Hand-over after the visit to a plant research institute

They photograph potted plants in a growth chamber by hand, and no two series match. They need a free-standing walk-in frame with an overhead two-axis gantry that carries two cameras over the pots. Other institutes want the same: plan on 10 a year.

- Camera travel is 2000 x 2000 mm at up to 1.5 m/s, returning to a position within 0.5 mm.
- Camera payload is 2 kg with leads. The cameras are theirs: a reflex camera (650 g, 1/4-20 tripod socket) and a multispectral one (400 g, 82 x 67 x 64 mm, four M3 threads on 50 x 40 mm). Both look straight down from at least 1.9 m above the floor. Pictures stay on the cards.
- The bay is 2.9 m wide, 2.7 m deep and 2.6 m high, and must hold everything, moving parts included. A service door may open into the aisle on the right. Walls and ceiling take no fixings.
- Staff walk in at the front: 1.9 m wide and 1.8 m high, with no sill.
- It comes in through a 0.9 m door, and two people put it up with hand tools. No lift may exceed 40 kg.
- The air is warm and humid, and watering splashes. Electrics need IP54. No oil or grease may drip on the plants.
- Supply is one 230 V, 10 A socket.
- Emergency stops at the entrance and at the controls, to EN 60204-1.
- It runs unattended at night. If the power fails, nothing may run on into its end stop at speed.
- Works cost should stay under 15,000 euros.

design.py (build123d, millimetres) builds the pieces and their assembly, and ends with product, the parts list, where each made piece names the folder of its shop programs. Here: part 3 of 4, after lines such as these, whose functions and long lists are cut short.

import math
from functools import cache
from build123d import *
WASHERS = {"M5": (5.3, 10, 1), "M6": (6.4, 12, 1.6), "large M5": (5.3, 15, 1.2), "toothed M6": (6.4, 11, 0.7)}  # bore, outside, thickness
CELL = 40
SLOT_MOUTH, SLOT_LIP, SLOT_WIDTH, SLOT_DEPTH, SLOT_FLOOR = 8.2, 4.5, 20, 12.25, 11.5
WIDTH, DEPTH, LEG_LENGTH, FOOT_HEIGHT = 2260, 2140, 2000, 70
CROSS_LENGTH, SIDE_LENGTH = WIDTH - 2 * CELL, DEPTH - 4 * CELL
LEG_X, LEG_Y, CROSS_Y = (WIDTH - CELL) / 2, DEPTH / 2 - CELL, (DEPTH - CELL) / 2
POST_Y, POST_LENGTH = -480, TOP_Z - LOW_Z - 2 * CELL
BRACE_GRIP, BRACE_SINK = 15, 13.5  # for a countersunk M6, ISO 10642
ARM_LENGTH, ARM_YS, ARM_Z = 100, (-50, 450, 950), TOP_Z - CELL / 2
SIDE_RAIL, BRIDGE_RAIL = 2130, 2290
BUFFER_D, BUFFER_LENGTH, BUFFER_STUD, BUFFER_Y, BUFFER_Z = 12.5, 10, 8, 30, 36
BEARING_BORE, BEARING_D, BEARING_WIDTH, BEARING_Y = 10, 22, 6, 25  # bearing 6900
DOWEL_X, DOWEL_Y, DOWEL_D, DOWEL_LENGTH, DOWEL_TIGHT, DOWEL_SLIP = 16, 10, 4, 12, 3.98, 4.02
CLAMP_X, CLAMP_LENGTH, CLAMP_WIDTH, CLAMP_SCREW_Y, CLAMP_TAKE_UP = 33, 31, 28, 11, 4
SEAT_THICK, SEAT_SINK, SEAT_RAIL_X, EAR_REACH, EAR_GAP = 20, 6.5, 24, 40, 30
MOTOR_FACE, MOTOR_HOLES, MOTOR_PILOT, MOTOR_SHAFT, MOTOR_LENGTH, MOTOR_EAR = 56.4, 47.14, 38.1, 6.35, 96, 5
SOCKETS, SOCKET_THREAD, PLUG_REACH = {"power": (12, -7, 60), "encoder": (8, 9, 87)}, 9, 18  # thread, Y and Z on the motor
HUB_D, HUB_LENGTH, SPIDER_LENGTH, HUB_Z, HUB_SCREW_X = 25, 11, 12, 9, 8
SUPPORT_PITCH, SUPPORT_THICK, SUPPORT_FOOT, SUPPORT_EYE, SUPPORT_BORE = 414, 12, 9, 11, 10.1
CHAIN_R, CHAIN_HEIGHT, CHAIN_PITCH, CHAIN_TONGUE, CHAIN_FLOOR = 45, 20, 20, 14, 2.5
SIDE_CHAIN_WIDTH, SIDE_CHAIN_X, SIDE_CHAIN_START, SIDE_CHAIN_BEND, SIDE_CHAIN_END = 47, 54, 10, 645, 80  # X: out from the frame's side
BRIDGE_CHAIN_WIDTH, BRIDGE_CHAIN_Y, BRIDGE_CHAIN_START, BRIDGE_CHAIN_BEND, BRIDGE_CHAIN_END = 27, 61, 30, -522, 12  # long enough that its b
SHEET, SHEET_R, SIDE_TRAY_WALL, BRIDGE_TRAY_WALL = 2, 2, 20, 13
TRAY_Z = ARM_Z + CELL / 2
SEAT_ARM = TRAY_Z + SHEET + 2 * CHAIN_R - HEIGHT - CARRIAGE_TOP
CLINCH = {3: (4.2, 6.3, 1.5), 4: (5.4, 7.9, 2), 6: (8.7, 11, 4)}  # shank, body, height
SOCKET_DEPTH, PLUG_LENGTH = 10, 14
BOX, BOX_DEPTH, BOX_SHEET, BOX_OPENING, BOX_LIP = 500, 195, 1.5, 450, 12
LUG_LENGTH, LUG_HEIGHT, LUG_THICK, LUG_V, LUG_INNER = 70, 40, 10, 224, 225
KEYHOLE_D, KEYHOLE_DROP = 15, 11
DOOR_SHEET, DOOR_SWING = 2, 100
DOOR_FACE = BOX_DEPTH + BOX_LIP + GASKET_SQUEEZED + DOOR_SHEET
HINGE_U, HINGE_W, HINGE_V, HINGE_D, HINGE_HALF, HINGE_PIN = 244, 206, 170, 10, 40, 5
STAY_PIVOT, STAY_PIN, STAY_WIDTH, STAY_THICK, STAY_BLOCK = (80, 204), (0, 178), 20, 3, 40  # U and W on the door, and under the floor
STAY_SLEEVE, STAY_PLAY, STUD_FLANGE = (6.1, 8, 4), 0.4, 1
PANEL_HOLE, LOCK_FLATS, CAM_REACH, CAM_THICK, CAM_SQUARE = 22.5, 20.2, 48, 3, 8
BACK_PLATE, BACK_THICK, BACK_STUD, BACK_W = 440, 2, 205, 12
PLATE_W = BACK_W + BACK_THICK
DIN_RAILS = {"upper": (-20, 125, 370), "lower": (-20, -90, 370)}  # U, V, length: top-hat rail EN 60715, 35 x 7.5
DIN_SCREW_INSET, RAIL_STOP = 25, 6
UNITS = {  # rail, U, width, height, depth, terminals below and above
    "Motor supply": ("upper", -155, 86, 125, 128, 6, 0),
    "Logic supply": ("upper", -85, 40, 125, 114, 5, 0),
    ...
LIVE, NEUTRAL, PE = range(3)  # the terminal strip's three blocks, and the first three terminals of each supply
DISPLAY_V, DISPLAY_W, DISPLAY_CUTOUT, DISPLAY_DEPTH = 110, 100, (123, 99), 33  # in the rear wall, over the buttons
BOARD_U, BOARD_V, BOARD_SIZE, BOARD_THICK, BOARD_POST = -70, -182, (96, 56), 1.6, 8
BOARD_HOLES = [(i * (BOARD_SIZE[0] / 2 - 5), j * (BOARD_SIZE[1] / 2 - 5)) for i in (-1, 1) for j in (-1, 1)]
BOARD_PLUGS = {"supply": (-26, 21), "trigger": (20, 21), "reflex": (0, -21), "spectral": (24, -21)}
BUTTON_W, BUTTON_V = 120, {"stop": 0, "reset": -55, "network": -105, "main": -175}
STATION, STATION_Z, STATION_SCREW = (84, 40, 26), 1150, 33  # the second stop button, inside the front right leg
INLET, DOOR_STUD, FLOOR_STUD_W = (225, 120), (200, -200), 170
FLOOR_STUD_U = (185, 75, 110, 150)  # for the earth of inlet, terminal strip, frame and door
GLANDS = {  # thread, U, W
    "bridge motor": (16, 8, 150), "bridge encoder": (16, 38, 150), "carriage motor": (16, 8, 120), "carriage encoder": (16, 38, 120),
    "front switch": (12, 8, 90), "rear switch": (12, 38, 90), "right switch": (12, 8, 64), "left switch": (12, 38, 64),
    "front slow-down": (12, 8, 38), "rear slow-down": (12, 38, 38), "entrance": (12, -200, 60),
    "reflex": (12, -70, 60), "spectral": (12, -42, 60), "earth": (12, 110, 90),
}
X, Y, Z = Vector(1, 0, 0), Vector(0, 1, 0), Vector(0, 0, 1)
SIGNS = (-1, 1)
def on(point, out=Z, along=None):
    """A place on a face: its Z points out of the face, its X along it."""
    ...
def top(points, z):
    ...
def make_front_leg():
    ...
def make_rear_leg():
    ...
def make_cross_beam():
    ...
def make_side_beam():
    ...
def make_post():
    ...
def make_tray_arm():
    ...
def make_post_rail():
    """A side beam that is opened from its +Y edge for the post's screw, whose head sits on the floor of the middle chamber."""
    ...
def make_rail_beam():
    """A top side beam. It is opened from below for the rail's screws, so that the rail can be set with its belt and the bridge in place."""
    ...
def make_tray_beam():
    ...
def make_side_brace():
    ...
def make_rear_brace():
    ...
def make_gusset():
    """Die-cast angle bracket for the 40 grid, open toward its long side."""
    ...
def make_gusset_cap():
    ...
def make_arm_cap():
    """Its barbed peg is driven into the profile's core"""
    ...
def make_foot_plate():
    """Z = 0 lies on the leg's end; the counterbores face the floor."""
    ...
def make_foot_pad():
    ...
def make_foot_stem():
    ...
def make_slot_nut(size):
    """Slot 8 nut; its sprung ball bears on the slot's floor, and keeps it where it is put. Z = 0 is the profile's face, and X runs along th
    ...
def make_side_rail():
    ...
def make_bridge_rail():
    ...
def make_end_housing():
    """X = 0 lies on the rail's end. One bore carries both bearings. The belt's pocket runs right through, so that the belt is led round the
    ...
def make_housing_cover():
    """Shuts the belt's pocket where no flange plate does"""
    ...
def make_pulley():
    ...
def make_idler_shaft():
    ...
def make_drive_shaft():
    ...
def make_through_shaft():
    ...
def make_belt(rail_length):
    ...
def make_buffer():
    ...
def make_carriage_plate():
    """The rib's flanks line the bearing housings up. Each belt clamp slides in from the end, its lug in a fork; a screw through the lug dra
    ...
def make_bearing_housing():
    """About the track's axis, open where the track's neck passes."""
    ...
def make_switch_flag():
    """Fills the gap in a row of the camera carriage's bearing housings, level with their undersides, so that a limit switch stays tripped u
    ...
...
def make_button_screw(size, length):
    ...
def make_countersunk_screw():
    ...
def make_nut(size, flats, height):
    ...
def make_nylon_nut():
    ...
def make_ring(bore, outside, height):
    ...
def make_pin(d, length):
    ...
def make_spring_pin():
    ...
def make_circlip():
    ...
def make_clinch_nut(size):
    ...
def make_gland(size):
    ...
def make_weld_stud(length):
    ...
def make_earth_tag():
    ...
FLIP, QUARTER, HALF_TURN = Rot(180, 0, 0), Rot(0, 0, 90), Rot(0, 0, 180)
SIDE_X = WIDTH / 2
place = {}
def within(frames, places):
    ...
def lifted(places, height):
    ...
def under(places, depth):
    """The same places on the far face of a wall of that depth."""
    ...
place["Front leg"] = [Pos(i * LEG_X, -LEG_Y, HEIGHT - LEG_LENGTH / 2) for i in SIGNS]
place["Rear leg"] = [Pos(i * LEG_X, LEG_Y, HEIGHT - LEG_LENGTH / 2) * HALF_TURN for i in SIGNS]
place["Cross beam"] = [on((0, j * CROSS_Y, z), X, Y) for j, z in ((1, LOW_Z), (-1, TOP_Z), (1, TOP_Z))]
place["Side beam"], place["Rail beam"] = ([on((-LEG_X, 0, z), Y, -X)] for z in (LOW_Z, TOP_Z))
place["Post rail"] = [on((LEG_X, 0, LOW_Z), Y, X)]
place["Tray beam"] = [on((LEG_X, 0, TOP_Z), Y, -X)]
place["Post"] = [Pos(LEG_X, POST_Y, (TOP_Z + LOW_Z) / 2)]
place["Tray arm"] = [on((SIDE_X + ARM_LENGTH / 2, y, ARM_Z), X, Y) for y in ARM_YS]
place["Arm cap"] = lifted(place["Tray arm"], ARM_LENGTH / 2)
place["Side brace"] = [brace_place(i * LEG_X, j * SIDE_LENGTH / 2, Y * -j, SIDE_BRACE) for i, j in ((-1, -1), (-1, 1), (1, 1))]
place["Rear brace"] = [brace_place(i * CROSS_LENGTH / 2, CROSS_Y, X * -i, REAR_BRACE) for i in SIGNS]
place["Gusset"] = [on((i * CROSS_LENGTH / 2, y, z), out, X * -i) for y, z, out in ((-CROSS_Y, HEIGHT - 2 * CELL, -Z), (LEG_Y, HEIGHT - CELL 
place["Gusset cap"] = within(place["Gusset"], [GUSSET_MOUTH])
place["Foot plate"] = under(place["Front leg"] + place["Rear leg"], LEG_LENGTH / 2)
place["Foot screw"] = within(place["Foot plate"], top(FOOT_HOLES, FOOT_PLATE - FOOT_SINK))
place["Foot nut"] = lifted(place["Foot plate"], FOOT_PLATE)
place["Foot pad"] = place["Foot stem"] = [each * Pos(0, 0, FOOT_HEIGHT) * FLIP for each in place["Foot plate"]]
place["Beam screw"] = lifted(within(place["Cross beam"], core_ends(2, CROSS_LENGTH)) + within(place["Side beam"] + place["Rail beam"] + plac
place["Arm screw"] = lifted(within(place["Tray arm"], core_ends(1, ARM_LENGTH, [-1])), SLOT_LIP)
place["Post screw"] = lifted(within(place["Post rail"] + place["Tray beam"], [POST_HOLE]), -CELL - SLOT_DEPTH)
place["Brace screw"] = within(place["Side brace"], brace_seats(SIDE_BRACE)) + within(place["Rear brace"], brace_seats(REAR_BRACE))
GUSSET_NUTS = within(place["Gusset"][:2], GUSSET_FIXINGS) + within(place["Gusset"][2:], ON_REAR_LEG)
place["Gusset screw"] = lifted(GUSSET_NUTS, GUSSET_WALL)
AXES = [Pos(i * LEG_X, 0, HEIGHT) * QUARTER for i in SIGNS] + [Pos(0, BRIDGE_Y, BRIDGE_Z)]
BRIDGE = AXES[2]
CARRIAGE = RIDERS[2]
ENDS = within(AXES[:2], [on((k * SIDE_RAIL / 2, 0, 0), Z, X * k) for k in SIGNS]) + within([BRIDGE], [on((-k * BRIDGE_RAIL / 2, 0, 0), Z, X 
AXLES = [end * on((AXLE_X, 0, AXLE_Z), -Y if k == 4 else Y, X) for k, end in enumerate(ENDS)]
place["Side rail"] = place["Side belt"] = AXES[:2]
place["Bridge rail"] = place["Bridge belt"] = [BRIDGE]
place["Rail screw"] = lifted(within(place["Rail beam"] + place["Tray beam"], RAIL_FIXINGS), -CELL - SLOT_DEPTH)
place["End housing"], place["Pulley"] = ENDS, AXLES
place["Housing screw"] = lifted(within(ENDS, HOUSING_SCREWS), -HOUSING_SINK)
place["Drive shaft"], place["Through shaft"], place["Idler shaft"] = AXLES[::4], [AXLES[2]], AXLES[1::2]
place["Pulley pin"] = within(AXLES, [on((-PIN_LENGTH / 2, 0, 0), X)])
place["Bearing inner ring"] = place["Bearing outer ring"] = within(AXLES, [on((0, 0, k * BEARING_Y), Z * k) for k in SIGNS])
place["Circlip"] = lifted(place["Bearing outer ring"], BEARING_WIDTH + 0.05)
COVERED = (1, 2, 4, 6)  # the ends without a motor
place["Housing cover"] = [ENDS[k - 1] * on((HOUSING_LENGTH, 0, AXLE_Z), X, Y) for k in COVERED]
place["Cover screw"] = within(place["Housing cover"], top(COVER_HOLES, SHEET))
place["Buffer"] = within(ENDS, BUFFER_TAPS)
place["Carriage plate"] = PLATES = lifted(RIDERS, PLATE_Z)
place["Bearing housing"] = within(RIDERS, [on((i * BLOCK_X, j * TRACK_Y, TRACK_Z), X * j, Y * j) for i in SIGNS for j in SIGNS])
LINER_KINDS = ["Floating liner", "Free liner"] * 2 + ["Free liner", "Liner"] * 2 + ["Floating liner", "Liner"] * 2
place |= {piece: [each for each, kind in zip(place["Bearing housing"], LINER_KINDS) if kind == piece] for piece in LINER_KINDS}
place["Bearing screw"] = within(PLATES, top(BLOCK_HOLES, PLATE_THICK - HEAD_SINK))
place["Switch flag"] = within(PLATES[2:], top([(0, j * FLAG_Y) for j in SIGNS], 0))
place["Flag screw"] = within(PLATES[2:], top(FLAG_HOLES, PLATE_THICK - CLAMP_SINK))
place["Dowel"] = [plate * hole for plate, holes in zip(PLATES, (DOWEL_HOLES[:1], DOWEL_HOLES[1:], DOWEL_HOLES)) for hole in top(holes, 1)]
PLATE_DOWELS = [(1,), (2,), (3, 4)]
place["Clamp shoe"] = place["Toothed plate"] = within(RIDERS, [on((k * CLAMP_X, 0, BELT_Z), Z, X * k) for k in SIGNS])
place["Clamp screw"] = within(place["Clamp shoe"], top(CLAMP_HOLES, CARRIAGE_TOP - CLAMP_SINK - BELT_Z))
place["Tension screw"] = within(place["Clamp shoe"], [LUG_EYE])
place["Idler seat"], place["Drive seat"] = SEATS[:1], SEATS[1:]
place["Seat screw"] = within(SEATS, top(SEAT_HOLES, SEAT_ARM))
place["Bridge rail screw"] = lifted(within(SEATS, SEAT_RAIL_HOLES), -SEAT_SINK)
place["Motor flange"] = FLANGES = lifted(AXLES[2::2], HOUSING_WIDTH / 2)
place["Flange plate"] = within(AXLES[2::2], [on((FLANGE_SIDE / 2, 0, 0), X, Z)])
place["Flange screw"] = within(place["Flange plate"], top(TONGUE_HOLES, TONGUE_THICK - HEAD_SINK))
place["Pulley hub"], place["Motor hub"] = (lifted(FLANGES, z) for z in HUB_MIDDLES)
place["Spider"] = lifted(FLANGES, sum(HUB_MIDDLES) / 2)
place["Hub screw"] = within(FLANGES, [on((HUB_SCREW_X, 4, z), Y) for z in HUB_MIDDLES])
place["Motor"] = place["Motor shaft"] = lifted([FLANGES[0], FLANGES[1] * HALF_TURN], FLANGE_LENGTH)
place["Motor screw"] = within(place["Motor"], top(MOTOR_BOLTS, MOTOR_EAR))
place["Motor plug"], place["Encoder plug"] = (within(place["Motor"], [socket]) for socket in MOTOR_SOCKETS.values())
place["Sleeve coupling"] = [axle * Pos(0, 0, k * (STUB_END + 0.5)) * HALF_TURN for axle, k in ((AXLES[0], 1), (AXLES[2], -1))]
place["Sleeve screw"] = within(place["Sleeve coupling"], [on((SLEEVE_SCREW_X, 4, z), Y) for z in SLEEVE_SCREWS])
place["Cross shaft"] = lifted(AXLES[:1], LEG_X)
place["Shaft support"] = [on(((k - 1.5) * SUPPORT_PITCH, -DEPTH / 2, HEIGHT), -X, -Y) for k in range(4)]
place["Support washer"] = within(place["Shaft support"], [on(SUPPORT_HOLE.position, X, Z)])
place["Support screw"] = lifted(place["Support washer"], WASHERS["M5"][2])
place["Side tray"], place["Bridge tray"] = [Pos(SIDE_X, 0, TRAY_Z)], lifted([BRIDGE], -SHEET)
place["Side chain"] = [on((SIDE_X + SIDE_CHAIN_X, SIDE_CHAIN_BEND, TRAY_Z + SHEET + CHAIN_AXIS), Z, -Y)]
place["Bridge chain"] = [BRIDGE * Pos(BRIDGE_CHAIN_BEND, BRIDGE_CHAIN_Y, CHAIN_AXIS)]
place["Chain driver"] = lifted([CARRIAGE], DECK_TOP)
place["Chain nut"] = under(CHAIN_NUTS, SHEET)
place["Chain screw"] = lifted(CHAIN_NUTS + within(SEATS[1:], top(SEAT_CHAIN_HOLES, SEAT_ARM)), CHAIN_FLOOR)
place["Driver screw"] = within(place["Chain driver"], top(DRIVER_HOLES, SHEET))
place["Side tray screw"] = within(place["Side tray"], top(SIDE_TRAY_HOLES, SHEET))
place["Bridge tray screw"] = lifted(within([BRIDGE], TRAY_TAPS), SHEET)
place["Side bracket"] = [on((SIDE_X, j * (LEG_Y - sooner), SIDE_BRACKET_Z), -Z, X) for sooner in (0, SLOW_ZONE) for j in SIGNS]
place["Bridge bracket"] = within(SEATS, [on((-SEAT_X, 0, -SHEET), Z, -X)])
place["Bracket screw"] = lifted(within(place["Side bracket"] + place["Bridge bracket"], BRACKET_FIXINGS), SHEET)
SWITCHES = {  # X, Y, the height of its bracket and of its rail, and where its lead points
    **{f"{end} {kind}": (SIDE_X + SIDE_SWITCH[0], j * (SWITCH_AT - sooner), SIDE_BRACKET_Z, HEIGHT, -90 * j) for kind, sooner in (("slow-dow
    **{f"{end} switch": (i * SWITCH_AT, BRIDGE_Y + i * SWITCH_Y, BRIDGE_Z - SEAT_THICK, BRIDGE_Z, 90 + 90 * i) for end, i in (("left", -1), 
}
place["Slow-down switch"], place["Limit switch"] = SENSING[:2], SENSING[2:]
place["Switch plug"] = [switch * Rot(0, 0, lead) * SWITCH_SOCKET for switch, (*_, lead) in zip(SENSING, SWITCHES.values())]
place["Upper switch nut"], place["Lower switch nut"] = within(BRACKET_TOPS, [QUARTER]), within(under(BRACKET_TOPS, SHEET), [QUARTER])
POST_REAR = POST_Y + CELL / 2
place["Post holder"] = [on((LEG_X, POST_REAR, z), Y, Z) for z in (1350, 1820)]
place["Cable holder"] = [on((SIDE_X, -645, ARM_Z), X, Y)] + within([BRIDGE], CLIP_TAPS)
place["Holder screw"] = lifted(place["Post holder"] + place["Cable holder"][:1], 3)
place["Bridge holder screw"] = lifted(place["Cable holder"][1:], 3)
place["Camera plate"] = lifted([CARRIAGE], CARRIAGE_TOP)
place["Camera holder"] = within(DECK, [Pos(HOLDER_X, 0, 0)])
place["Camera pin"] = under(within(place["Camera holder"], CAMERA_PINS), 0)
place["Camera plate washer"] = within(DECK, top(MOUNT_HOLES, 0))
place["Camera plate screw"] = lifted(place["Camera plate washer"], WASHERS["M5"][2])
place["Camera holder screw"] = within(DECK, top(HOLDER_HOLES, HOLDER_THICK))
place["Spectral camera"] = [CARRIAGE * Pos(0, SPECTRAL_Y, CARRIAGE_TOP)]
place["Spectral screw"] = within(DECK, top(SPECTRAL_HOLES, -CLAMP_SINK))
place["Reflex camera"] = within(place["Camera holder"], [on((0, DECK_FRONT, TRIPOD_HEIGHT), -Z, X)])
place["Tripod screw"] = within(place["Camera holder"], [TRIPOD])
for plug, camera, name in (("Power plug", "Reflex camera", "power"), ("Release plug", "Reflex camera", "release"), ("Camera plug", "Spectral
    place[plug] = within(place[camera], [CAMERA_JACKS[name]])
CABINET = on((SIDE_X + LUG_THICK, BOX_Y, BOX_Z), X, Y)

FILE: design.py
BACK = CABINET * Pos(0, 0, PLATE_W)
place["Cabinet shell"] = [CABINET]
place["Cabinet roof"], place["Cabinet floor"] = [CABINET * on((0, HALF, 0), -Y, X)], [CABINET * on((0, -HALF, 0), Y, -X)]
place["Cabinet lug"] = within([CABINET], [on((i * (LUG_INNER + LUG_HOLE), j * LUG_V, 0), -Z, X * i) for i in SIGNS for j in SIGNS])
place["Lug nut"] = within([CABINET], top(LUG_NUTS, BOX_SHEET))
place["Lug screw"] = within(place["Cabinet lug"], [Pos(-LUG_HOLE, 0, LUG_THICK - LUG_SINK)])
place["Cabinet screw"] = [Pos(0, 0, KEYHOLE_DROP) * each for each in within(place["Cabinet lug"], [on((LUG_HOLE, 0, 0), -Z, Y)])]
place["Plate standoff"] = within([CABINET], top(BACK_STUDS, 0))
place["Back plate"] = lifted([CABINET], BACK_W)
place["Back plate nut"] = under(within([BACK], top(DIN_SCREWS, 0)), BACK_THICK)
place["Back plate screw"] = within([BACK], top(BACK_STUDS, 0))
place["Upper DIN rail"], place["Lower DIN rail"] = ([BACK * Pos(u, v, 0)] for u, v, _ in DIN_RAILS.values())
place["DIN screw"] = within([BACK], top(DIN_SCREWS, 1))
place |= {unit: [BACK * Pos(u, DIN_RAILS[row][1], 0)] for unit, (row, u, *_) in UNITS.items()}
place["Rail stop"] = [place[unit][0] * Pos(side * (UNITS[unit][2] + RAIL_STOP) / 2, 0, 0) for unit, side in RAIL_STOPS]
place["Display"] = [CABINET * DISPLAY]
place["Board standoff"] = within(place["Back plate"], top(BOARD_POSTS, 0))
place["Camera board"] = within(place["Back plate"], [Pos(BOARD_U, BOARD_V, BOARD_POST)])
place["Board screw"] = within(place["Camera board"], top(BOARD_HOLES, BOARD_THICK))
for head, block, name in (("Stop button", "Stop contacts", "stop"), ("Reset button", "Reset contacts", "reset"), ("Switch handle", "Main switch", "main")):
    place[head], place[block] = [CABINET * BUTTONS[name]], lifted([CABINET * BUTTONS[name]], -BOX_SHEET)
place["Network socket"] = [CABINET * BUTTONS["network"]]
place["Socket cap"] = lifted(place["Network socket"], 4)
place["Socket nut"] = under(place["Network socket"], BOX_SHEET)
place["Stop station"] = place["Stop mushroom"] = [on((LEG_X - CELL / 2, CELL / 2 - LEG_Y, STATION_Z), -X, Z)]
place["Station screw"] = within(place["Stop station"], top(STATION_HOLES, STATION_FLOOR))
place["Station plug"] = within(place["Stop station"], [STATION_SOCKET])
place["Mains inlet"] = [CABINET * on((INLET[0], -HALF, INLET[1]), -Y, Z)]
place["Inlet nut"] = under(place["Mains inlet"], BOX_SHEET)
for size, name in ((16, "Large gland"), (12, "Small gland")):
    place[name] = [CABINET * on((u, -HALF, w), -Y, X) for thread, u, w in GLANDS.values() if thread == size]
    place[name + " nut"] = under(place[name], BOX_SHEET)
place["Door"] = [CABINET * on((0, 0, DOOR_FACE), -Z, X)]
place["Door gasket"] = lifted(place["Door"], DOOR_SHEET)
place["Shell knuckle"] = place["Door knuckle"] = place["Hinge pin"] = [CABINET * on((HINGE_U, k * HINGE_V, HINGE_W), Y, Z) for k in SIGNS]
place["Lock housing"] = place["Lock spindle"] = within([CABINET], top(LOCKS, DOOR_FACE))
place["Lock nut"] = under(place["Lock housing"], DOOR_SHEET)
place["Lock cam"] = lifted(place["Lock housing"], -CAM_DEPTH - CAM_THICK)
place["Cam washer"] = under(place["Lock cam"], 0)
place["Cam screw"] = lifted(place["Cam washer"], WASHERS["large M5"][2])
place["Stay stud"] = [CABINET * on((u, -HALF, w), -Y, X) for u, w in (STAY_PIVOT, STAY_PIN)]
place["Stay block"] = lifted(place["Stay stud"][:1], -STAY_BAR / 2)
place["Stay sleeve"] = lifted(place["Stay stud"], STUD_FLANGE)
place["Stay washer"] = lifted(place["Stay sleeve"], STAY_SLEEVE[2])
place["Stay nut"] = lifted(place["Stay washer"], WASHERS["M6"][2])
place["Door stay"] = [CABINET * on((STAY_PIVOT[0], STAY_THICK - HALF - STUD_FLANGE - STAY_SLEEVE[2], STAY_PIVOT[1]), -Y, (STAY_SHUT.X, 0, STAY_SHUT.Y))]
place["Earth stud"] = [CABINET * on((u, BOX_SHEET - HALF, FLOOR_STUD_W), Y, -Z) for u in FLOOR_STUD_U] + [CABINET * on((*DOOR_STUD, DOOR_FACE - DOOR_SHEET), -Z, Y)]
FRAME_EARTH = on((LEG_X, POST_REAR, 1120), Y, Z)
place["Earth washer"] = lifted(place["Earth stud"], STUD_FLANGE) + [FRAME_EARTH]  # the last one's teeth cut through the post's anodised skin
place["Earth tag"] = lifted(place["Earth washer"], WASHERS["toothed M6"][2])
place["Earth nut"], place["Earth screw"] = lifted(place["Earth tag"][:-1], 1), lifted(place["Earth tag"][-1:], 1)

# A slot nut lies under each screw that goes into a slot
place["Slot nut M8"] = GUSSET_NUTS + lifted(place["Cabinet screw"], -LUG_THICK)
place["Slot nut M6"] = within(lifted(place["Brace screw"], -BRACE_GRIP), [QUARTER]) + [FRAME_EARTH]
place["Slot nut M5"] = (lifted(place["Support washer"], -SUPPORT_FOOT) + lifted(place["Side tray screw"] + place["Bracket screw"][:4] + within(place["Bracket screw"][4:8], [QUARTER]), -SHEET)
                        + lifted(place["Holder screw"], -3) + lifted(place["Station screw"], -STATION_FLOOR))


def copies(piece, shape):
    return [each * shape for each in place[piece]]


def named(piece, *numbers):
    """The names of these copies of a piece, or of all."""
    return [f"{piece}-{n}" for n in numbers or range(1, len(place[piece]) + 1)]


def batch(k, size):
    """The numbers of the k-th set of so many copies."""
    return range((k - 1) * size + 1, k * size + 1)


def spot(frame, point=(0, 0, 0)):
    return (frame * Pos(point)).position


def way(frame, direction=Z):
    return spot(frame, direction) - frame.position


def figures(vector):
    return [round(v, 4) + 0.0 for v in Vector(vector)]


# ---------------------------------------------------------------- cables

def cable(body, d, colour, corners):
    """A cable along these corners, each rounded to three and a half diameters where there is room."""
    points = [Vector(p) for p in corners]
    points = [p for k, p in enumerate(points) if k == 0 or (p - points[k - 1]).length > 0.1]
    legs = [b - a for a, b in zip(points, points[1:])]
    through = [(points[0], legs[0])]
    room = [leg.length * (0.49 if 0 < k < len(legs) - 1 else 0.9) for k, leg in enumerate(legs)]
    for k, (point, before, after) in enumerate(zip(points[1:], legs, legs[1:])):
        if (angle := before.get_angle(after)) > 1:
            back = min(3.5 * d * math.tan(math.radians(angle / 2)), room[k], room[k + 1])
            through += [(point - before.normalized() * back, before), (point + after.normalized() * back, after)]
    through.append((points[-1], legs[-1]))
    return {"d": d, "finish": colour, "through": [[body, figures(point), figures(direction.normalized())] for point, direction in through]}


def tip(unit, side, k):
    """A terminal in the cabinet's own U, V, W."""
    row, u, *_ = UNITS[unit]
    return terminal(unit, side, k) + Vector(u, DIN_RAILS[row][1], PLATE_W)


def loom(start, lane, end):
    """From one terminal to the height of a lane, along it, and on to the other."""
    return [start, Vector(start.X, lane, start.Z), Vector(end.X, lane, end.Z), end]


def wire(d, colour, corners):
    return cable("frame", d, colour, [spot(CABINET, corner) for corner in corners])


def board_plug(name):
    return Vector(BOARD_U + BOARD_PLUGS[name][0], BOARD_V + BOARD_PLUGS[name][1], BACK_W + BOARD_POST + BOARD_THICK)


def tag_lead(k):
    """The end of an earth tag's barrel, and a point straight beyond it."""
    return [spot(place["Earth tag"][k], (x, 0, 3)) for x in (20, 42)]


def plug_lead(piece, k, run, size):
    """A point straight beyond an angled plug, and the end of its barrel."""
    return [spot(place[piece][k], (x, 0, PLUG_REACH)) for x in (run, 2 * size)]


def motor_lead(k):
    return plug_lead("Motor plug", k, 55, 12)


def encoder_lead(k):
    return plug_lead("Encoder plug", k, 82, 8)


def switch_lead(name):
    return plug_lead("Switch plug", list(SWITCHES).index(name), 45, 8)


BROWN, BLUE, EARTH, RED, GREY, GREEN, BLACK, ORANGE = (f"{colour} plastic" for colour in ("#6b3f1d", "#1d4fa8", "#9ab82a", "#c0281e", "#8d9094", "#2e8b57", "#1c1c1e", "#d9741c"))
STRIP, LOGIC = "Terminal strip", "Logic strip"
MAINS = {LIVE: BROWN, NEUTRAL: BLUE, PE: EARTH}


def mains_wires():
    """Each pole keeps its own block of the terminal strip, below and above."""
    inlet = lambda u, w: Vector(INLET[0] + u, 12 - HALF, INLET[1] + w)
    switch_back, switch = HALF - BOX_SHEET - 50, BUTTON_V["main"]
    wires = []
    for pole in (LIVE, NEUTRAL):
        w, breaker, colour = 10 * pole - 5, tip("Breaker", 1, pole), MAINS[pole]
        wires += [wire(3, colour, [inlet(0, w), Vector(INLET[0], switch - 24, BUTTON_W + w)]),
                  wire(3, colour, [Vector(switch_back, switch, BUTTON_W + w), Vector(170, switch, BUTTON_W + w), *loom(breaker, -12 - 4 * pole, Vector(170, 0, 175 + w))[2::-1]]),
                  wire(3, colour, loom(tip("Breaker", -1, pole), -158 - 5 * pole, tip(STRIP, -1, pole)))]
    mains, strip = ([spot(CABINET.inverse(), point) for point in tag_lead(k)] for k in range(2))
    wires += [wire(3, EARTH, [inlet(-6, 0), Vector(INLET[0] - 6, -212, INLET[1]), Vector(mains[1].X, -212, mains[1].Z), *mains[::-1]]),
              wire(3, EARTH, [strip[0], Vector(strip[0].X, strip[0].Y, 105), Vector(45, -222, 105), *loom(tip(STRIP, -1, PE), -222, Vector(-100, 0, 105))[2::-1]])]
    return wires + [wire(3, colour, loom(tip(STRIP, 1, pole + len(MAINS) * row), 5 * pole + 15 * row - 10, tip(supply, -1, pole)))
                    for pole, colour in MAINS.items() for row, supply in enumerate(("Motor supply", "Logic supply"))]


def cabinet_wires():
    """The logic strip takes 24 V and 0 V at its first two terminals, and each of its other seven takes a two-core lead."""
    to_wall = lambda start, lane, u, end: [*loom(start, lane, Vector(u, 0, end.Z))[:3], Vector(u, end.Y, end.Z), end]
    display = lambda v: Vector(HALF - DISPLAY_DEPTH, DISPLAY_V + v, DISPLAY_W)
    frame, door = ([spot(CABINET.inverse(), point) for point in tag_lead(k)] for k in (2, 3))
    wires = [wire(3, RED, loom(tip("Motor supply", -1, 3), 42, tip("Contactor", -1, 0)))]
    wires += [wire(3, colour, loom(tip("Logic supply", -1, 3 + k), -20 - 4 * k, tip(LOGIC, 1, k))) for k, colour in enumerate((RED, BLUE))]
    for k, drive in enumerate(("Bridge drive", "Carriage drive")):
        wires += [wire(3, RED, loom(tip("Contactor", -1, 1 + k), 38 - 4 * k, tip(drive, -1, 9))),
                  wire(3, BLUE, loom(tip("Motor supply", -1, 4 + k), 34 - 4 * k, tip(drive, -1, 8))),
                  wire(4, GREY, loom(tip(LOGIC, 1, 2 + k), 16 - 5 * k, tip(drive, -1, 7))),
                  wire(4, GREY, loom(tip("PLC", 1, 3 + k), 6 - 5 * k, tip(drive, -1, 6))),
                  wire(4, GREEN, loom(tip("Network switch", -1, k), 32 - 5 * k, tip(drive, -1, 5))),
                  wire(4, GREY, loom(tip("Safety relay", -1, 5 + k), 26 - 5 * k, tip(drive, -1, 2)))]
    wires += [wire(4, GREY, loom(tip(LOGIC, 1, 5 + k), 5 * k - 18, tip(unit, side, n))) for k, (unit, side, n) in enumerate((("PLC", 1, 0), ("Safety relay", -1, 4), ("Network switch", -1, 4)))]
    wires += [wire(4, GREY, to_wall(tip(LOGIC, 1, 4), -30, 184, display(-20))),
              wire(4, GREEN, to_wall(tip("Network switch", -1, 2), 24, 178, display(20))),
              wire(4, GREEN, to_wall(tip("Network switch", -1, 5), 30, 196, Vector(HALF - 12, BUTTON_V["network"], BUTTON_W))),
              wire(4, GREEN, loom(tip("Network switch", -1, 3), -8, tip("PLC", 1, 2))),
              wire(4, GREY, loom(tip("Safety relay", -1, 2), 45, tip("Contactor", -1, 3))),
              wire(4, GREY, loom(tip("Safety relay", -1, 3), 20, tip("PLC", 1, 1))),
              wire(4, GREY, [*loom(tip(LOGIC, 1, 8), -28, Vector(-96, 0, 95))[:3], Vector(-96, board_plug("supply").Y, 95), board_plug("supply")]),
              wire(4, GREY, [*loom(tip("PLC", -1, 0), -172, Vector(-76, 0, 105))[:3], board_plug("trigger") + Z * 83, board_plug("trigger")])]
    for k, name in enumerate(("stop", "reset")):
        wires.append(wire(4, GREY, to_wall(tip("Safety relay", -1, k), 44 - 6 * k, 186 - 8 * k, Vector(HALF - BOX_SHEET - 40, BUTTON_V[name], BUTTON_W))))
    _, u, w = GLANDS["entrance"]
    lead = plug_lead("Station plug", 0, 65, 12)
    out = [spot(CABINET, point) for point in (*loom(tip("Safety relay", -1, 7), 18, Vector(u, 0, w))[:3], (u, -HALF, w))]
    wires.append(cable("frame", 5, BLACK, [*out, (out[-1].X, out[-1].Y, lead[0].Z), *lead]))
    strap = wire(3, EARTH, [*door, Vector(door[1].X, -205, door[1].Z), Vector(175, -205, 182), Vector(212, -150, 182)])
    strap["through"] += cable("door", 3, EARTH, tag_lead(4)[::-1])["through"]
    _, u, w = GLANDS["earth"]
    down = [spot(CABINET, point) for point in (*frame, (u, -205, frame[1].Z), (u, -205, w), (u, -340, w), (170, -340, 40))]
    return wires + [strap, cable("frame", 3, EARTH, [*down, (down[-1].X, POST_REAR + 40, down[-1].Z), *tag_lead(5)[::-1]])]


FIELD = {  # diameter, where it starts in the cabinet, its column and row behind the post
    "front switch": (4, ("Bridge drive", 4), 3, 0), "bridge encoder": (6, ("Bridge drive", 1), 2, 0), "bridge motor": (7, ("Bridge drive", 0), 1, 0),
    "front slow-down": (4, ("Bridge drive", 10), 0, 0), "rear slow-down": (4, ("Bridge drive", 11), 0, 2),
    "rear switch": (4, ("Bridge drive", 3), 3, 1), "reflex": (5, None, 2, 1), "spectral": (5, None, 1, 1), "left switch": (4, ("Carriage drive", 4), 0, 1),
    "right switch": (4, ("Carriage drive", 3), 3, 2), "carriage encoder": (6, ("Carriage drive", 1), 2, 2), "carriage motor": (7, ("Carriage drive", 0), 1, 2),
}

def frame_cables():
    """From the drives and the camera board, down through the glands, behind the mains plug, up the post, and along the right beam."""
    front = lambda x, z, y=-900: [(SIDE_X + x, None, 1950), (SIDE_X + x, None, ARM_Z + z), (SIDE_X + x, y, ARM_Z + z)]
    rear = lambda x, y: [(SIDE_X + x, None, 1955), (SIDE_X + x, None, TRAY_Z + 5), (SIDE_X + x, y, TRAY_Z + 5)]
    onward = {name: [(SIDE_X + SIDE_CHAIN_X + across, y, z) for y, z in ((None, 1960), (None, TRAY_Z + SHEET + CHAIN_HEIGHT / 2), (SIDE_CHAIN_START, TRAY_Z + SHEET + CHAIN_HEIGHT / 2))]
              for name, (across, _) in SIDE_CORES.items()}
    onward["bridge motor"], onward["bridge encoder"] = front(7, -8) + motor_lead(0), front(9, -1) + encoder_lead(0)
    onward["front switch"], onward["front slow-down"] = front(13, -4) + switch_lead("front switch"), front(10, 8, -680) + switch_lead("front slow-down")
    onward["rear switch"], onward["rear slow-down"] = rear(22, ARM_YS[-1] + 30) + switch_lead("rear switch"), rear(6, 660) + switch_lead("rear slow-down")
    cables = []
    for name, (d, source, column, row) in FIELD.items():
        _, u, w = GLANDS[name]
        x, y, dip = LEG_X + 8 * column - 12, POST_REAR + 10 + 7.5 * row, -HALF - 76 + 8 * column
        if source:
            start = tip(source[0], -1, source[1])
            inside = [start, Vector(start.X, 25, start.Z), Vector(u, -25, w)]
        else:
            inside = [board_plug(name), board_plug(name) + Z * 30, Vector(u, BOARD_V + 20, w + 25), Vector(u, -195, w + 50), Vector(u, -215, w)]
        points = [spot(CABINET, point) for point in (*inside, (u, dip, w), (170, dip, 30 + 8 * row))]
        points += [(points[-1].X, y, points[-1].Z), (x, y, points[-1].Z), (x, y, 1900)]
        cables.append(cable("frame", d, BLACK, points + [(a, y if b is None else b, c) for a, b, c in onward[name]]))
    return cables


def bridge_cables():
    """From the side chain's moving end to the carriage's motor, its switches, and the bridge chain's fixed end."""
    level = SEAT_ARM - SEAT_THICK + CHAIN_HEIGHT / 2
    start = lambda name, y: [spot(BRIDGE, (SIDE_X + SIDE_CHAIN_X + SIDE_CORES[name][0], v, level)) for v in (SIDE_CHAIN_END, y)]
    along = lambda *points: [spot(BRIDGE, point) for point in points]
    beneath = lambda y, lane, end: along((1000, y, level), (940, y, -10), (860, lane, -10), (end, lane, -10))
    cables = [cable("bridge", SIDE_CORES[name][1], BLACK, [*start(name, y), *along((1216, y - 16, z)), *lead(1)]) for name, y, z, lead in (("carriage motor", 62, 10, motor_lead), ("carriage encoder", 58, 24, encoder_lead))]
    for name, y, lane in (("reflex", 56, 7), ("spectral", 50, 0)):
        core = BRIDGE_CHAIN_Y + BRIDGE_CORES[name][0]
        cables.append(cable("bridge", 5, BLACK, [*start(name, y), *beneath(y, lane, 250), *along((170, core, -10), (110, core, CHAIN_HEIGHT / 2), (BRIDGE_CHAIN_START, core, CHAIN_HEIGHT / 2))]))
    cables.append(cable("bridge", 4, ORANGE, [*start("left switch", 45), *beneath(45, -7, -950), *switch_lead("left switch")]))
    cables.append(cable("bridge", 4, ORANGE, [*start("right switch", 44), *along((1130, 44, level + 5), (1005, 44, level + 5)), *switch_lead("right switch")]))
    return cables


def camera_cables():
    """From the bridge chain's moving end, where they are tied, to the cameras' plugs. There the reflex cable's four cores part into a power lead and a release lead."""
    level = 2 * CHAIN_R + CHAIN_HEIGHT / 2
    leads = (("Power plug", 4, "reflex", 80, [(80, -60, 95)]), ("Release plug", 3, "reflex", 66, [(66, -20, level), (-116, -70, 95)]), ("Camera plug", 5, "spectral", 52, [(52, 0, 95), (-81, -30, 75)]))
    cables = []
    for piece, d, core, turn, onward in leads:
        y, plug = BRIDGE_CHAIN_Y + BRIDGE_CORES[core][0], place[piece][0]
        points = [spot(CARRIAGE, point) for point in ((BRIDGE_CHAIN_END, y, level), (turn, y, level), *onward)]
        cables.append(cable("carriage", d, BLACK, [*points, spot(plug, (0, 0, PLUG_LENGTH + 26)), spot(plug, (0, 0, 2))]))
    return cables


# ---------------------------------------------------------------- order of assembly

def fit(piece, *numbers, along=Z, travel=30):
    """Steps for copies that come along their own Z, or another of their own directions; those that come the same way share a step."""
    steps = {}
    for name in named(piece, *numbers):
        steps.setdefault(tuple(figures(way(place[piece][int(name.rpartition("-")[2]) - 1], along))), []).append(name)
    return [{"put": names, "from": list(direction), "travel": travel} for direction, names in steps.items()]


def put(names, direction, travel):
    return {"put": names, "from": figures(direction), "travel": travel}


def group(name, first, *steps):
    return {"group": name, "steps": [{"put": [first]}, *steps]}


def loaded(piece, k, cells, length, facing=None):
    """The step that slides a profile's slot nuts in from its end: all, or those in the faces that look along that axis."""
    frame = place[piece][k - 1]
    holds = lambda p: abs(p.X) < CELL / 2 and abs(p.Y) < cells * CELL / 2 and abs(p.Z) < length / 2
    nuts = [name for nut in ("Slot nut M8", "Slot nut M6", "Slot nut M5") for name, each in zip(named(nut), place[nut])
            if holds(spot(frame.inverse() * each, (0, 0, -SLOT_LIP))) and (facing is None or abs(way(each).dot(facing)) > 0.5)]
    return [put(nuts, way(frame), length + 20)] if nuts else []


LEGS = [(piece, k) for piece in ("Front leg", "Rear leg") for k in (1, 2)]
BEAMS = [("Cross beam", 1), ("Cross beam", 2), ("Cross beam", 3), ("Side beam", 1), ("Rail beam", 1), ("Post rail", 1), ("Tray beam", 1)]
SHAFTS = ["Drive shaft-1", "Idler shaft-1", "Through shaft-1", "Idler shaft-2", "Drive shaft-2", "Idler shaft-3"]
LINERS = [f"{piece}-{LINER_KINDS[:k].count(piece)}" for k, piece in enumerate(LINER_KINDS, 1)]
SENSORS = named("Slow-down switch") + named("Limit switch")


def side_steps(k, low, upper, post, braces):
    """A side of the frame is built lying flat. Each beam is at its height when the key, through the leg's hole, enters its screw."""
    legs = [step for piece in ("Front leg", "Rear leg") for step in loaded(piece, k, 2, LEG_LENGTH, Y)]
    return group(f"side {k}", f"@beam {low}", put([f"@leg {k}", f"@leg {k + 2}"], -Z, LEG_LENGTH), *legs, put([f"@beam {upper}"], Z, 100), *post,
                 *[step for n in braces for step in fit("Side brace", n, along=X, travel=60) + fit("Brace screw", *batch(n, 2), travel=70)])


def frame_steps():
    arms = range(1, len(ARM_YS) + 1)
    steps = [group(f"leg {n}", f"{piece}-{k}", *fit("Foot plate", n), *fit("Foot screw", *batch(n, 2)), *fit("Foot nut", n), put(named("Foot pad", n) + named("Foot stem", n), -Z, 70)) for n, (piece, k) in enumerate(LEGS, 1)]
    steps += [group(f"arm {k}", f"Tray arm-{k}", *fit("Arm screw", k), *loaded("Tray arm", k, 1, ARM_LENGTH), *fit("Arm cap", k)) for k in arms]
    for n, (piece, k) in enumerate(BEAMS, 1):
        nuts = loaded(piece, k, 2, CROSS_LENGTH if piece == "Cross beam" else SIDE_LENGTH)
        steps.append(group(f"beam {n}", f"{piece}-{k}", *nuts, *[put([f"@arm {arm}"], Y, SIDE_LENGTH) for arm in arms if piece == "Tray beam"], *fit("Beam screw", *batch(n, 4))))
    steps += [group("post", "Post-1", *loaded("Post", 1, 1, POST_LENGTH)), side_steps(1, 4, 5, [], (1, 2)), side_steps(2, 6, 7, [put(["@post"], X, 60), *fit("Post screw", travel=110)], (3,))]
    steps += [{"put": ["@side 1"]}, put(["@side 2"], Z, 100), put(["@beam 1"], Z, LEG_LENGTH), *[step for piece, k in LEGS for step in loaded(piece, k, 2, LEG_LENGTH, X)]]
    return steps + [put(["@beam 2", "@beam 3"], Z, 100), *fit("Rear brace", along=X, travel=60), *[step for k in (4, 5) for step in fit("Brace screw", *batch(k, 2), travel=70)],
                    *fit("Gusset", along=X + Z), *fit("Gusset screw", travel=90), *fit("Gusset cap")]


def end_steps(k):
    """Both bearings are pressed onto the shaft, by their inner rings; the whole then slides into the housing, between two circlips."""
    rings = [put(named("Bearing inner ring", n) + named("Bearing outer ring", n), way(place["Circlip"][n - 1]), 45) for n in batch(k, 2)]
    return [group(f"pulley {k}", SHAFTS[k - 1], *fit("Pulley", k, travel=70), *fit("Pulley pin", k), *rings),
            group(f"end {k}", f"End housing-{k}", put([f"@pulley {k}"], way(AXLES[k - 1]), 100), *fit("Circlip", *batch(k, 2), travel=35), *fit("Buffer", *batch(k, 2)))]


def carriage_steps(k):
    blocks = [group(f"bearing {n}", f"Bearing housing-{n}", put([LINERS[n - 1]], way(place["Bearing housing"][n - 1]), 35)) for n in batch(k, 4)]
    flags = [step for n in (1, 2) if k == 3 for step in fit("Switch flag", n, along=-Z) + fit("Flag screw", *batch(n, 2))]
    return blocks + [group(f"carriage {k}", f"Carriage plate-{k}", *fit("Dowel", *PLATE_DOWELS[k - 1]), put([f"@bearing {n}" for n in batch(k, 4)], -Z, 20), *fit("Bearing screw", *batch(k, 4)), *flags)]


def axis_steps(k, rail, belt, length, *more):
    """On the bench. The open belt is pushed through the rail, and led round each pulley through the open end of its housing. Each of its ends is laid into a toothed plate
    in the rail's trough, under a shoe; the clamp is slid under the carriage, closed, drawn in and locked."""
    ends = [step for n in batch(k, 2) for step in (put([f"@end {n}"], way(ENDS[n - 1], X), 60), *fit("Housing screw", *batch(n, 2), travel=70))]
    slid_in = lambda piece: [{"put": named(piece, n), "path": [figures(way(place[piece][n - 1], X) * CLAMP_LENGTH * 1.5), [0, 0, 40]]} for n in batch(k, 2)]
    covers = [step for n, end in enumerate(COVERED, 1) if end in batch(k, 2) for step in fit("Housing cover", n) + fit("Cover screw", *batch(n, 2))]
    return group(f"axis {k}", rail, put([f"@carriage {k}"], way(AXES[k - 1], X), length / 2 + 100), *ends, *slid_in("Toothed plate"), {"put": [belt], "in_place": "threaded"},
                 *slid_in("Clamp shoe"), *fit("Clamp screw", *batch(k, 4)), *fit("Tension screw", *batch(k, 2)), *covers, *more)


def switch_steps(*numbers):
    return [step for k in numbers for step in (*fit("Lower switch nut", k), put([SENSORS[k - 1]], -Z, 60), *fit("Upper switch nut", k, travel=45), *fit("Switch plug", k, travel=12))]


def motor_steps(k):
    axle = way(FLANGES[k - 1])
    return [*fit("Motor flange", k), *fit("Flange plate", k), *fit("Flange screw", *batch(k, 4)), put([f"Pulley hub-{k}", f"Spider-{k}", f"Motor hub-{k}"], axle, 50),
            put([f"Motor-{k}", f"Motor shaft-{k}"], axle, 40), *fit("Motor screw", *batch(k, 4), travel=110), *fit("Hub screw", *batch(k, 2), travel=45), *fit("Motor plug", k), *fit("Encoder plug", k)]


def gantry_steps():
    steps = [step for k in range(1, 7) for step in end_steps(k)] + [step for k in (1, 2, 3) for step in carriage_steps(k)]
    steps += [axis_steps(k, f"Side rail-{k}", f"Side belt-{k}", SIDE_RAIL) for k in (1, 2)]
    steps += [axis_steps(3, "Bridge rail-1", "Bridge belt-1", BRIDGE_RAIL, *fit("Idler seat", along=-Z), *fit("Drive seat", along=-Z), *fit("Bridge rail screw"))]
    steps += [group(f"bracket {k}", f"Bridge bracket-{k}", *switch_steps(4 + k)) for k in (1, 2)]
    steps += [group("bridge", "@axis 3", *[put([f"@bracket {k}"], way(bracket, X), 30) for k, bracket in enumerate(place["Bridge bracket"], 1)], *fit("Bracket screw", *batch(3, 4)))]
    steps += [*fit("Side bracket", along=X), *fit("Bracket screw", *batch(1, 8)), *switch_steps(1, 2, 3, 4), put(["@axis 2"], Z, 60), *fit("Rail screw", *batch(2, 5), travel=90)]
    steps += [*fit("Shaft support", along=X), *fit("Support washer"), *fit("Support screw"), put(["Sleeve coupling-2"], -X, 30), put(["Cross shaft-1"], -X, WIDTH), put(["Sleeve coupling-1"], -X, 30)]
    # The bridge is squared before the seats' screws are tightened. The left rail's screws are tightened with the bridge on, as it is run from end to end
    steps += [put(["@axis 1"], -X, 100), put(["@bridge"], Z, 100), *fit("Seat screw", travel=80), *fit("Rail screw", *batch(1, 5), travel=90), *fit("Sleeve screw"), *motor_steps(1), *motor_steps(2)]
    steps += [group("bridge tray", "Bridge tray-1", *fit("Chain nut", 3, 4)), group("side tray", "Side tray-1", *fit("Chain nut", 1, 2)), group("chain driver", "Chain driver-1", *fit("Chain nut", 5, 6))]
    steps += [put(["@bridge tray"], Y, 50), *fit("Bridge tray screw"), put(["@side tray"], X, 100), *fit("Side tray screw")]
    steps += [group("holder", "Camera holder-1", *fit("Camera pin")), *fit("Camera plate"), *fit("Camera plate washer"), *fit("Camera plate screw"), *fit("Spectral camera", along=-Z), *fit("Spectral screw")]
    steps += [put(["@holder"], Z, 30), *fit("Camera holder screw"), *fit("Reflex camera", along=Y), *fit("Tripod screw")]
    steps += [put(["@chain driver"], Z, 30), *fit("Driver screw"), {"put": ["Side chain-1"], "in_place": "threaded"}, {"put": ["Bridge chain-1"], "in_place": "threaded"}, *fit("Chain screw")]
    # Each cable is then laid whole, with its plug, into the opened chains and holders
    return steps + [*fit("Post holder"), *fit("Cable holder"), *fit("Holder screw"), *fit("Bridge holder screw"), *fit("Power plug"), *fit("Release plug"), *fit("Camera plug")]


def cabinet_steps():
    units = [step for unit in UNITS for step in fit(unit)]
    stops = [step for k, side in ((2, -1), (1, -1), (3, 1), (4, -1), (5, 1), (6, 1)) for step in fit("Rail stop", k, along=X * side, travel=120)]
    locks = [put(named("Lock housing", k) + named("Lock spindle", k), X, 40) for k in (1, 2)]
    fittings = [step for piece in ("Stop button", "Reset button", "Network socket", "Switch handle", "Mains inlet", "Large gland", "Large gland nut", "Small gland", "Small gland nut") for step in fit(piece)]
    through_door = lambda name, *moves: {"put": [name], "path": [*map(figures, moves), [BOX_DEPTH, 0, 0]]}
    blocks = [through_door("Inlet nut-1", Z * 30, Y * -30), *[through_door(name, Y * -30) for name in every("Socket nut", "Stop contacts", "Reset contacts", "Main switch")]]
    earths = [through_door(name, Z * 35) for piece in ("Earth washer", "Earth tag", "Earth nut") for name in named(piece, 1, 2, 3, 4)]
    stay = [step for piece in ("Stay sleeve", "Door stay", "Stay washer", "Stay nut") for step in fit(piece)]
    hook = figures(spot(CABINET, (-OPEN - 2, 0, BOX_DEPTH - BOX_SHEET)))
    return [group("case", "Cabinet shell-1", *fit("Lug nut"), *fit("Plate standoff", along=-Z), *fit("Cabinet floor", along=-Z), *fit("Cabinet roof", along=-Z), *fit("Shell knuckle", along=X), *fit("Earth stud", 1, 2, 3, 4), *fit("Stay stud", 2)),
            group("panel", "Back plate-1", *fit("Back plate nut"), *fit("Board standoff", along=-Z), *fit("Upper DIN rail"), *fit("Lower DIN rail"), *fit("DIN screw"), *stops,
                  *fit("Camera board"), *fit("Board screw"), *units),
            group("door leaf", "Door-1", *fit("Door knuckle", along=Y), *fit("Earth stud", 5), *fit("Stay block"), *fit("Stay stud", 1)),
            group("door", "@door leaf", *fit("Door gasket"), *locks, *fit("Lock nut"), *fit("Lock cam", along=-Z), *fit("Cam washer"), *fit("Cam screw"), *fit("Earth washer", 5), *fit("Earth tag", 5), *fit("Earth nut", 5)),
            group("cabinet", "@case", *fit("Cabinet lug"), *fit("Lug screw"), put(["@panel"], X, 230), *fit("Back plate screw"), *fittings, *blocks, *fit("Socket cap"), *earths, *fit("Display", travel=50),
                  {"put": ["@door"], "turn": {"at": hook, "axis": [0, 0, -1], "angle": 3}, "path": [[0, 9, 0], [80, 0, 0]]}, *fit("Hinge pin", travel=85), *stay),
            *fit("Cabinet screw"), {"put": ["@cabinet"], "path": [[0, 0, KEYHOLE_DROP], [60, 0, 0]]}, *fit("Earth washer", 6), *fit("Earth tag", 6), *fit("Earth screw"),
            put(every("Stop station", "Stop mushroom"), -X, 30), *fit("Station screw", travel=40), *fit("Station plug")]


# ---------------------------------------------------------------- what moves as one, and what holds

def rider(k):
    sets = {"Carriage plate": 1, "Bearing housing": 4, "Bearing screw": 4, "Clamp shoe": 2, "Toothed plate": 2, "Clamp screw": 4, "Tension screw": 2}
    return [name for piece, size in sets.items() for name in named(piece, *batch(k, size))] + named("Dowel", *PLATE_DOWELS[k - 1]) + LINERS[4 * k - 4:4 * k]


def spindle(k):
    return [SHAFTS[k - 1], f"Pulley-{k}", f"Pulley pin-{k}", *named("Bearing inner ring", *batch(k, 2))]


def rotor(k):
    return [f"Motor shaft-{k}", f"Motor hub-{k}", f"Spider-{k}", f"Pulley hub-{k}", *named("Hub screw", *batch(k, 2))]


def every(*pieces):
    return [name for piece in pieces for name in named(piece)]


def paired(first, second, kind):
    """Joins each of the first copies to the second one that carries it."""
    return [[name, second[k * len(second) // len(first)], kind] for k, name in enumerate(first)]


def made(piece, material, finish):
    return {piece: {"folder": piece.lower().replace(" ", "_"), "material": material, "finish": finish}}


def bought(piece, name, finish="zinc steel", **more):
    return {piece: {"bought": name, "finish": finish, **more}}


def thread(male, d, pitch, start, end):
    return {"male": male, "d": d, "pitch": pitch, "from": figures(start), "to": figures(end)}


def socket_thread(socket, size):
    return thread(True, size, 1, spot(socket), spot(socket, (0, 0, SOCKET_THREAD)))


SILVER, ANODISED_BLACK, ANODISED_GREY, CABINET_GREY = "aluminium", "#18181b anodised aluminium", "#303035 anodised aluminium", "#8a8c8d paint"
# Screws and buffers on the axes, the bridge and the carriages go in with medium-strength threadlocker
CAP_SCREWS = {"Foot screw": (8, 25), "Post screw": (8, 45), "Rail screw": (6, 35), "Bridge rail screw": (6, 20), "Housing screw": (5, 50), "Bearing screw": (5, 12), "Clamp screw": (3, 16), "Tension screw": (4, 20),
              "Seat screw": (5, 14), "Flange screw": (5, 10), "Hub screw": (3, 10), "Motor screw": (4, 12), "Sleeve screw": (4, 12), "Support screw": (5, 20), "Camera plate screw": (5, 16), "Spectral screw": (3, 10),
              "Lug screw": (6, 10), "Station screw": (5, 16), "Flag screw": (3, 10)}
BUTTON_SCREWS = {"Beam screw": (8, 25), "Arm screw": (8, 25), "Gusset screw": (8, 18), "Cover screw": (5, 8), "Chain screw": (4, 8), "Driver screw": (4, 8), "Side tray screw": (5, 12), "Bridge tray screw": (4, 8),
                 "Bracket screw": (5, 10), "Holder screw": (5, 12), "Bridge holder screw": (4, 10), "Camera holder screw": (5, 10), "Cabinet screw": (8, 20), "Back plate screw": (6, 10), "DIN screw": (4, 6),
                 "Board screw": (3, 6), "Cam screw": (5, 10), "Earth screw": (6, 10)}


def screws(piece):
    return copies(piece, make_cap_screw(*CAP_SCREWS[piece]) if piece in CAP_SCREWS else make_button_screw(*BUTTON_SCREWS[piece]))


if __name__ == "__main__":
    assembly = Compound(children=[
        *copies("Front leg", make_front_leg()),  # Front leg
        *copies("Rear leg", make_rear_leg()),  # Rear leg
        *copies("Cross beam", make_cross_beam()),  # Cross beam
        *copies("Side beam", make_side_beam()),  # Side beam
        *copies("Rail beam", make_rail_beam()),  # Rail beam
        *copies("Post rail", make_post_rail()),  # Post rail
        *copies("Tray beam", make_tray_beam()),  # Tray beam
        *copies("Post", make_post()),  # Post
        *copies("Tray arm", make_tray_arm()),  # Tray arm
        *copies("Arm cap", make_arm_cap()),  # Arm cap
        *copies("Side brace", make_side_brace()),  # Side brace
        *copies("Rear brace", make_rear_brace()),  # Rear brace
        *copies("Gusset", make_gusset()),  # Gusset
        *copies("Gusset cap", make_gusset_cap()),  # Gusset cap
        *copies("Foot plate", make_foot_plate()),  # Foot plate
        *screws("Foot screw"),  # Foot screw
        *copies("Foot nut", make_nut(12, 18, 6)),  # Foot nut
        *copies("Foot pad", make_foot_pad()),  # Foot pad
        *copies("Foot stem", make_foot_stem()),  # Foot stem
        *screws("Beam screw"),  # Beam screw
        *screws("Arm screw"),  # Arm screw
        *screws("Post screw"),  # Post screw
        *copies("Brace screw", make_countersunk_screw()),  # Brace screw
        *screws("Gusset screw"),  # Gusset screw
        *copies("Side rail", make_side_rail()),  # Side rail
        *copies("Side belt", make_belt(SIDE_RAIL)),  # Side belt
        *copies("Bridge rail", make_bridge_rail()),  # Bridge rail
        *copies("Bridge belt", make_belt(BRIDGE_RAIL)),  # Bridge belt
        *screws("Rail screw"),  # Rail screw
        *screws("Bridge rail screw"),  # Bridge rail screw
        *copies("End housing", make_end_housing()),  # End housing
        *copies("Pulley", make_pulley()),  # Pulley
        *screws("Housing screw"),  # Housing screw
        *copies("Drive shaft", make_drive_shaft()),  # Drive shaft
        *copies("Through shaft", make_through_shaft()),  # Through shaft
        *copies("Idler shaft", make_idler_shaft()),  # Idler shaft
        *copies("Pulley pin", make_spring_pin()),  # Pulley pin
        *copies("Bearing inner ring", make_ring(BEARING_BORE, 13.8, BEARING_WIDTH)),  # Bearing inner ring
        *copies("Bearing outer ring", make_ring(14.4, BEARING_D, BEARING_WIDTH)),  # Bearing outer ring
        *copies("Circlip", make_circlip()),  # Circlip
        *copies("Housing cover", make_housing_cover()),  # Housing cover
        *screws("Cover screw"),  # Cover screw
        *copies("Buffer", make_buffer()),  # Buffer
        *copies("Carriage plate", make_carriage_plate()),  # Carriage plate
        *copies("Bearing housing", make_bearing_housing()),  # Bearing housing
        *copies("Floating liner", make_liner("floating")),  # Floating liner
        *copies("Free liner", make_liner("free")),  # Free liner
        *copies("Liner", make_liner()),  # Liner
        *screws("Bearing screw"),  # Bearing screw
        *copies("Switch flag", make_switch_flag()),  # Switch flag
        *screws("Flag screw"),  # Flag screw
        *copies("Dowel", make_pin(DOWEL_D, DOWEL_LENGTH)),  # Dowel
        *copies("Clamp shoe", make_clamp_shoe()),  # Clamp shoe
        *copies("Toothed plate", make_toothed_plate()),  # Toothed plate
        *screws("Clamp screw"),  # Clamp screw
        *screws("Tension screw"),  # Tension screw
        *copies("Idler seat", make_idler_seat()),  # Idler seat
        *copies("Drive seat", make_drive_seat()),  # Drive seat
        *screws("Seat screw"),  # Seat screw
        *copies("Motor flange", make_motor_flange()),  # Motor flange
        *copies("Flange plate", make_flange_plate()),  # Flange plate
        *screws("Flange screw"),  # Flange screw
        *copies("Pulley hub", make_coupling_hub(10, 1)),  # Pulley hub
        *copies("Motor hub", make_coupling_hub(MOTOR_SHAFT, -1)),  # Motor hub
        *copies("Spider", make_spider()),  # Spider
        *screws("Hub screw"),  # Hub screw
        *copies("Motor", make_motor()),  # Motor
        *copies("Motor shaft", make_motor_shaft()),  # Motor shaft
        *screws("Motor screw"),  # Motor screw
        *copies("Motor plug", make_angled_plug(12)),  # Motor plug
        *copies("Encoder plug", make_angled_plug(8)),  # Encoder plug
        *copies("Sleeve coupling", make_sleeve_coupling()),  # Sleeve coupling
        *screws("Sleeve screw"),  # Sleeve screw
        *copies("Cross shaft", make_cross_shaft()),  # Cross shaft
        *copies("Shaft support", make_shaft_support()),  # Shaft support
        *copies("Support washer", make_ring(*WASHERS["M5"])),  # Support washer
        *screws("Support screw"),  # Support screw
        *copies("Side tray", make_side_tray()),  # Side tray
        *copies("Bridge tray", make_bridge_tray()),  # Bridge tray
        *copies("Side chain", make_side_chain()),  # Side chain
        *copies("Bridge chain", make_bridge_chain()),  # Bridge chain
        *copies("Chain driver", make_chain_driver()),  # Chain driver
        *copies("Chain nut", make_clinch_nut(4)),  # Chain nut
        *screws("Chain screw"),  # Chain screw
        *screws("Driver screw"),  # Driver screw
        *screws("Side tray screw"),  # Side tray screw
        *screws("Bridge tray screw"),  # Bridge tray screw
        *copies("Side bracket", make_side_bracket()),  # Side bracket
        *copies("Bridge bracket", make_bridge_bracket()),  # Bridge bracket
        *screws("Bracket screw"),  # Bracket screw
        *copies("Limit switch", make_limit_switch()),  # Limit switch
        *copies("Slow-down switch", make_limit_switch()),  # Slow-down switch
        *copies("Switch plug", make_angled_plug(8)),  # Switch plug
        *copies("Upper switch nut", make_nut(8, 13, 4)),  # Upper switch nut
        *copies("Lower switch nut", make_nut(8, 13, 4)),  # Lower switch nut

        *copies("Post holder", make_cable_holder(34, 26)),  # Post holder
        *copies("Cable holder", make_cable_holder(24, 12)),  # Cable holder
        *screws("Holder screw"),  # Holder screw
        *screws("Bridge holder screw"),  # Bridge holder screw
        *copies("Camera plate", make_camera_plate()),  # Camera plate
        *copies("Camera holder", make_camera_holder()),  # Camera holder
        *copies("Camera pin", make_pin(DOWEL_D, DOWEL_LENGTH)),  # Camera pin
        *copies("Camera plate washer", make_ring(*WASHERS["M5"])),  # Camera plate washer
        *screws("Camera plate screw"),  # Camera plate screw
        *screws("Camera holder screw"),  # Camera holder screw
        *copies("Spectral camera", make_spectral_camera()),  # Spectral camera
        *screws("Spectral screw"),  # Spectral screw
        *copies("Reflex camera", make_reflex_camera()),  # Reflex camera
        *copies("Tripod screw", make_tripod_screw()),  # Tripod screw
        *copies("Power plug", make_camera_plug("power", 4)),  # Power plug
        *copies("Release plug", make_camera_plug("release", 3)),  # Release plug
        *copies("Camera plug", make_camera_plug("spectral", 5)),  # Camera plug
        *copies("Cabinet shell", make_cabinet_shell()),  # Cabinet shell
        *copies("Cabinet roof", make_cabinet_roof()),  # Cabinet roof
        *copies("Cabinet floor", make_cabinet_floor()),  # Cabinet floor
        *copies("Cabinet lug", make_cabinet_lug()),  # Cabinet lug
        *copies("Lug nut", make_clinch_nut(6)),  # Lug nut
        *screws("Lug screw"),  # Lug screw
        *screws("Cabinet screw"),  # Cabinet screw
        *copies("Plate standoff", make_ring(6, CLINCH[6][0], BACK_W)),  # Plate standoff
        *copies("Back plate", make_back_plate()),  # Back plate
        *copies("Back plate nut", make_clinch_nut(4)),  # Back plate nut
        *screws("Back plate screw"),  # Back plate screw
        *copies("Upper DIN rail", make_din_rail(DIN_RAILS["upper"][2])),  # Upper DIN rail
        *copies("Lower DIN rail", make_din_rail(DIN_RAILS["lower"][2])),  # Lower DIN rail
        *screws("DIN screw"),  # DIN screw
        *copies("Motor supply", make_unit("Motor supply")),  # Motor supply
        *copies("Logic supply", make_unit("Logic supply")),  # Logic supply
        *copies("Contactor", make_unit("Contactor")),  # Contactor
        *copies("Safety relay", make_unit("Safety relay")),  # Safety relay
        *copies("Bridge drive", make_unit("Bridge drive")),  # Bridge drive
        *copies("Carriage drive", make_unit("Carriage drive")),  # Carriage drive
        *copies("Network switch", make_unit("Network switch")),  # Network switch
        *copies("Terminal strip", make_unit("Terminal strip")),  # Terminal strip
        *copies("Breaker", make_unit("Breaker")),  # Breaker
        *copies("PLC", make_unit("PLC")),  # PLC
        *copies("Logic strip", make_unit("Logic strip")),  # Logic strip
        *copies("Rail stop", make_rail_stop()),  # Rail stop
        *copies("Display", make_display()),  # Display
        *copies("Board standoff", make_ring(3, CLINCH[3][0], BOARD_POST)),  # Board standoff
        *copies("Camera board", make_camera_board()),  # Camera board
        *screws("Board screw"),  # Board screw
        *copies("Stop button", make_panel_head("stop")),  # Stop button
        *copies("Stop contacts", make_contact_block(32, 40)),  # Stop contacts
        *copies("Reset button", make_panel_head("reset")),  # Reset button
        *copies("Reset contacts", make_contact_block(32, 40)),  # Reset contacts
        *copies("Switch handle", make_panel_head("main")),  # Switch handle
        *copies("Main switch", make_contact_block(48, 50)),  # Main switch
        *copies("Mains inlet", make_panel_head("inlet")),  # Mains inlet
        *copies("Inlet nut", make_nut(22, 27, 6)),  # Inlet nut
        *copies("Network socket", make_panel_head("network")),  # Network socket
        *copies("Socket nut", make_nut(22, 27, 6)),  # Socket nut
        *copies("Socket cap", make_socket_cap()),  # Socket cap
        *copies("Stop station", make_stop_station()),  # Stop station
        *copies("Stop mushroom", make_stop_mushroom()),  # Stop mushroom
        *screws("Station screw"),  # Station screw
        *copies("Station plug", make_angled_plug(12)),  # Station plug
        *copies("Large gland", make_gland(16)),  # Large gland
        *copies("Large gland nut", make_nut(16, 24, 8)),  # Large gland nut
        *copies("Small gland", make_gland(12)),  # Small gland
        *copies("Small gland nut", make_nut(12, 18, 6)),  # Small gland nut
        *copies("Door", make_door()),  # Door
        *copies("Door gasket", make_door_gasket()),  # Door gasket
        *copies("Shell knuckle", make_shell_knuckle()),  # Shell knuckle
        *copies("Door knuckle", make_door_knuckle()),  # Door knuckle
        *copies("Hinge pin", make_hinge_pin()),  # Hinge pin
        *copies("Lock housing", make_lock_housing()),  # Lock housing
        *copies("Lock spindle", make_lock_spindle()),  # Lock spindle
        *copies("Lock nut", make_nut(22, 27, 6)),  # Lock nut
        *copies("Lock cam", make_lock_cam()),  # Lock cam
        *copies("Cam washer", make_ring(*WASHERS["large M5"])),  # Cam washer
        *screws("Cam screw"),  # Cam screw
        *copies("Door stay", make_door_stay()),  # Door stay
        *copies("Stay block", make_stay_block()),  # Stay block
        *copies("Stay stud", make_weld_stud(16)),  # Stay stud
        *copies("Stay sleeve", make_ring(*STAY_SLEEVE)),  # Stay sleeve
        *copies("Stay washer", make_ring(*WASHERS["M6"])),  # Stay washer
        *copies("Stay nut", make_nylon_nut()),  # Stay nut
        *copies("Earth stud", make_weld_stud(12)),  # Earth stud
        *copies("Earth washer", make_ring(*WASHERS["toothed M6"])),  # Earth washer
        *copies("Earth tag", make_earth_tag()),  # Earth tag
        *copies("Earth nut", make_nut(6, 10, 5.2)),  # Earth nut
        *screws("Earth screw"),  # Earth screw
        *copies("Slot nut M8", make_slot_nut(8)),  # Slot nut M8
        *copies("Slot nut M6", make_slot_nut(6)),  # Slot nut M6
        *copies("Slot nut M5", make_slot_nut(5)),  # Slot nut M5
    ])

    PANEL_NECK, PANEL_NUT = thread(True, 22, 1.5, (0, 0, 0), (0, 0, -12)), thread(False, 22, 1.5, (0, 0, 0), (0, 0, 6))
    BLOCK_THREAD = thread(False, 22, 1.5, (0, 0, 0), (0, 0, -13))
    HUB_THREAD = thread(False, 3, 0.5, (HUB_SCREW_X, -0.5, 0), (HUB_SCREW_X, -8, 0))
    STOP_STUD = thread(True, 5, 0.8, (0, 0, 0), (0, 0, -BUFFER_STUD))
    MOTOR = "NEMA 23 stepper motor 48 V 4.2 A, 2 N m, with 500-line encoder"
    STOP_STATION = "latching emergency stop button 24 V in a case for 40 profile, two normally closed, with M12 socket"
    NETWORK_SOCKET = "sealed panel RJ45 coupler, 22 mm, with screw cap, IP67 when capped"
    JAW_COUPLING, FOOT, LOCK = "jaw coupling 25 x 34, bores 10 and 6.35, with clamp hubs", "levelling foot M12, pad 80", "quarter-turn lock, double-bit, with its own stops and friction spring"
    pieces = {}
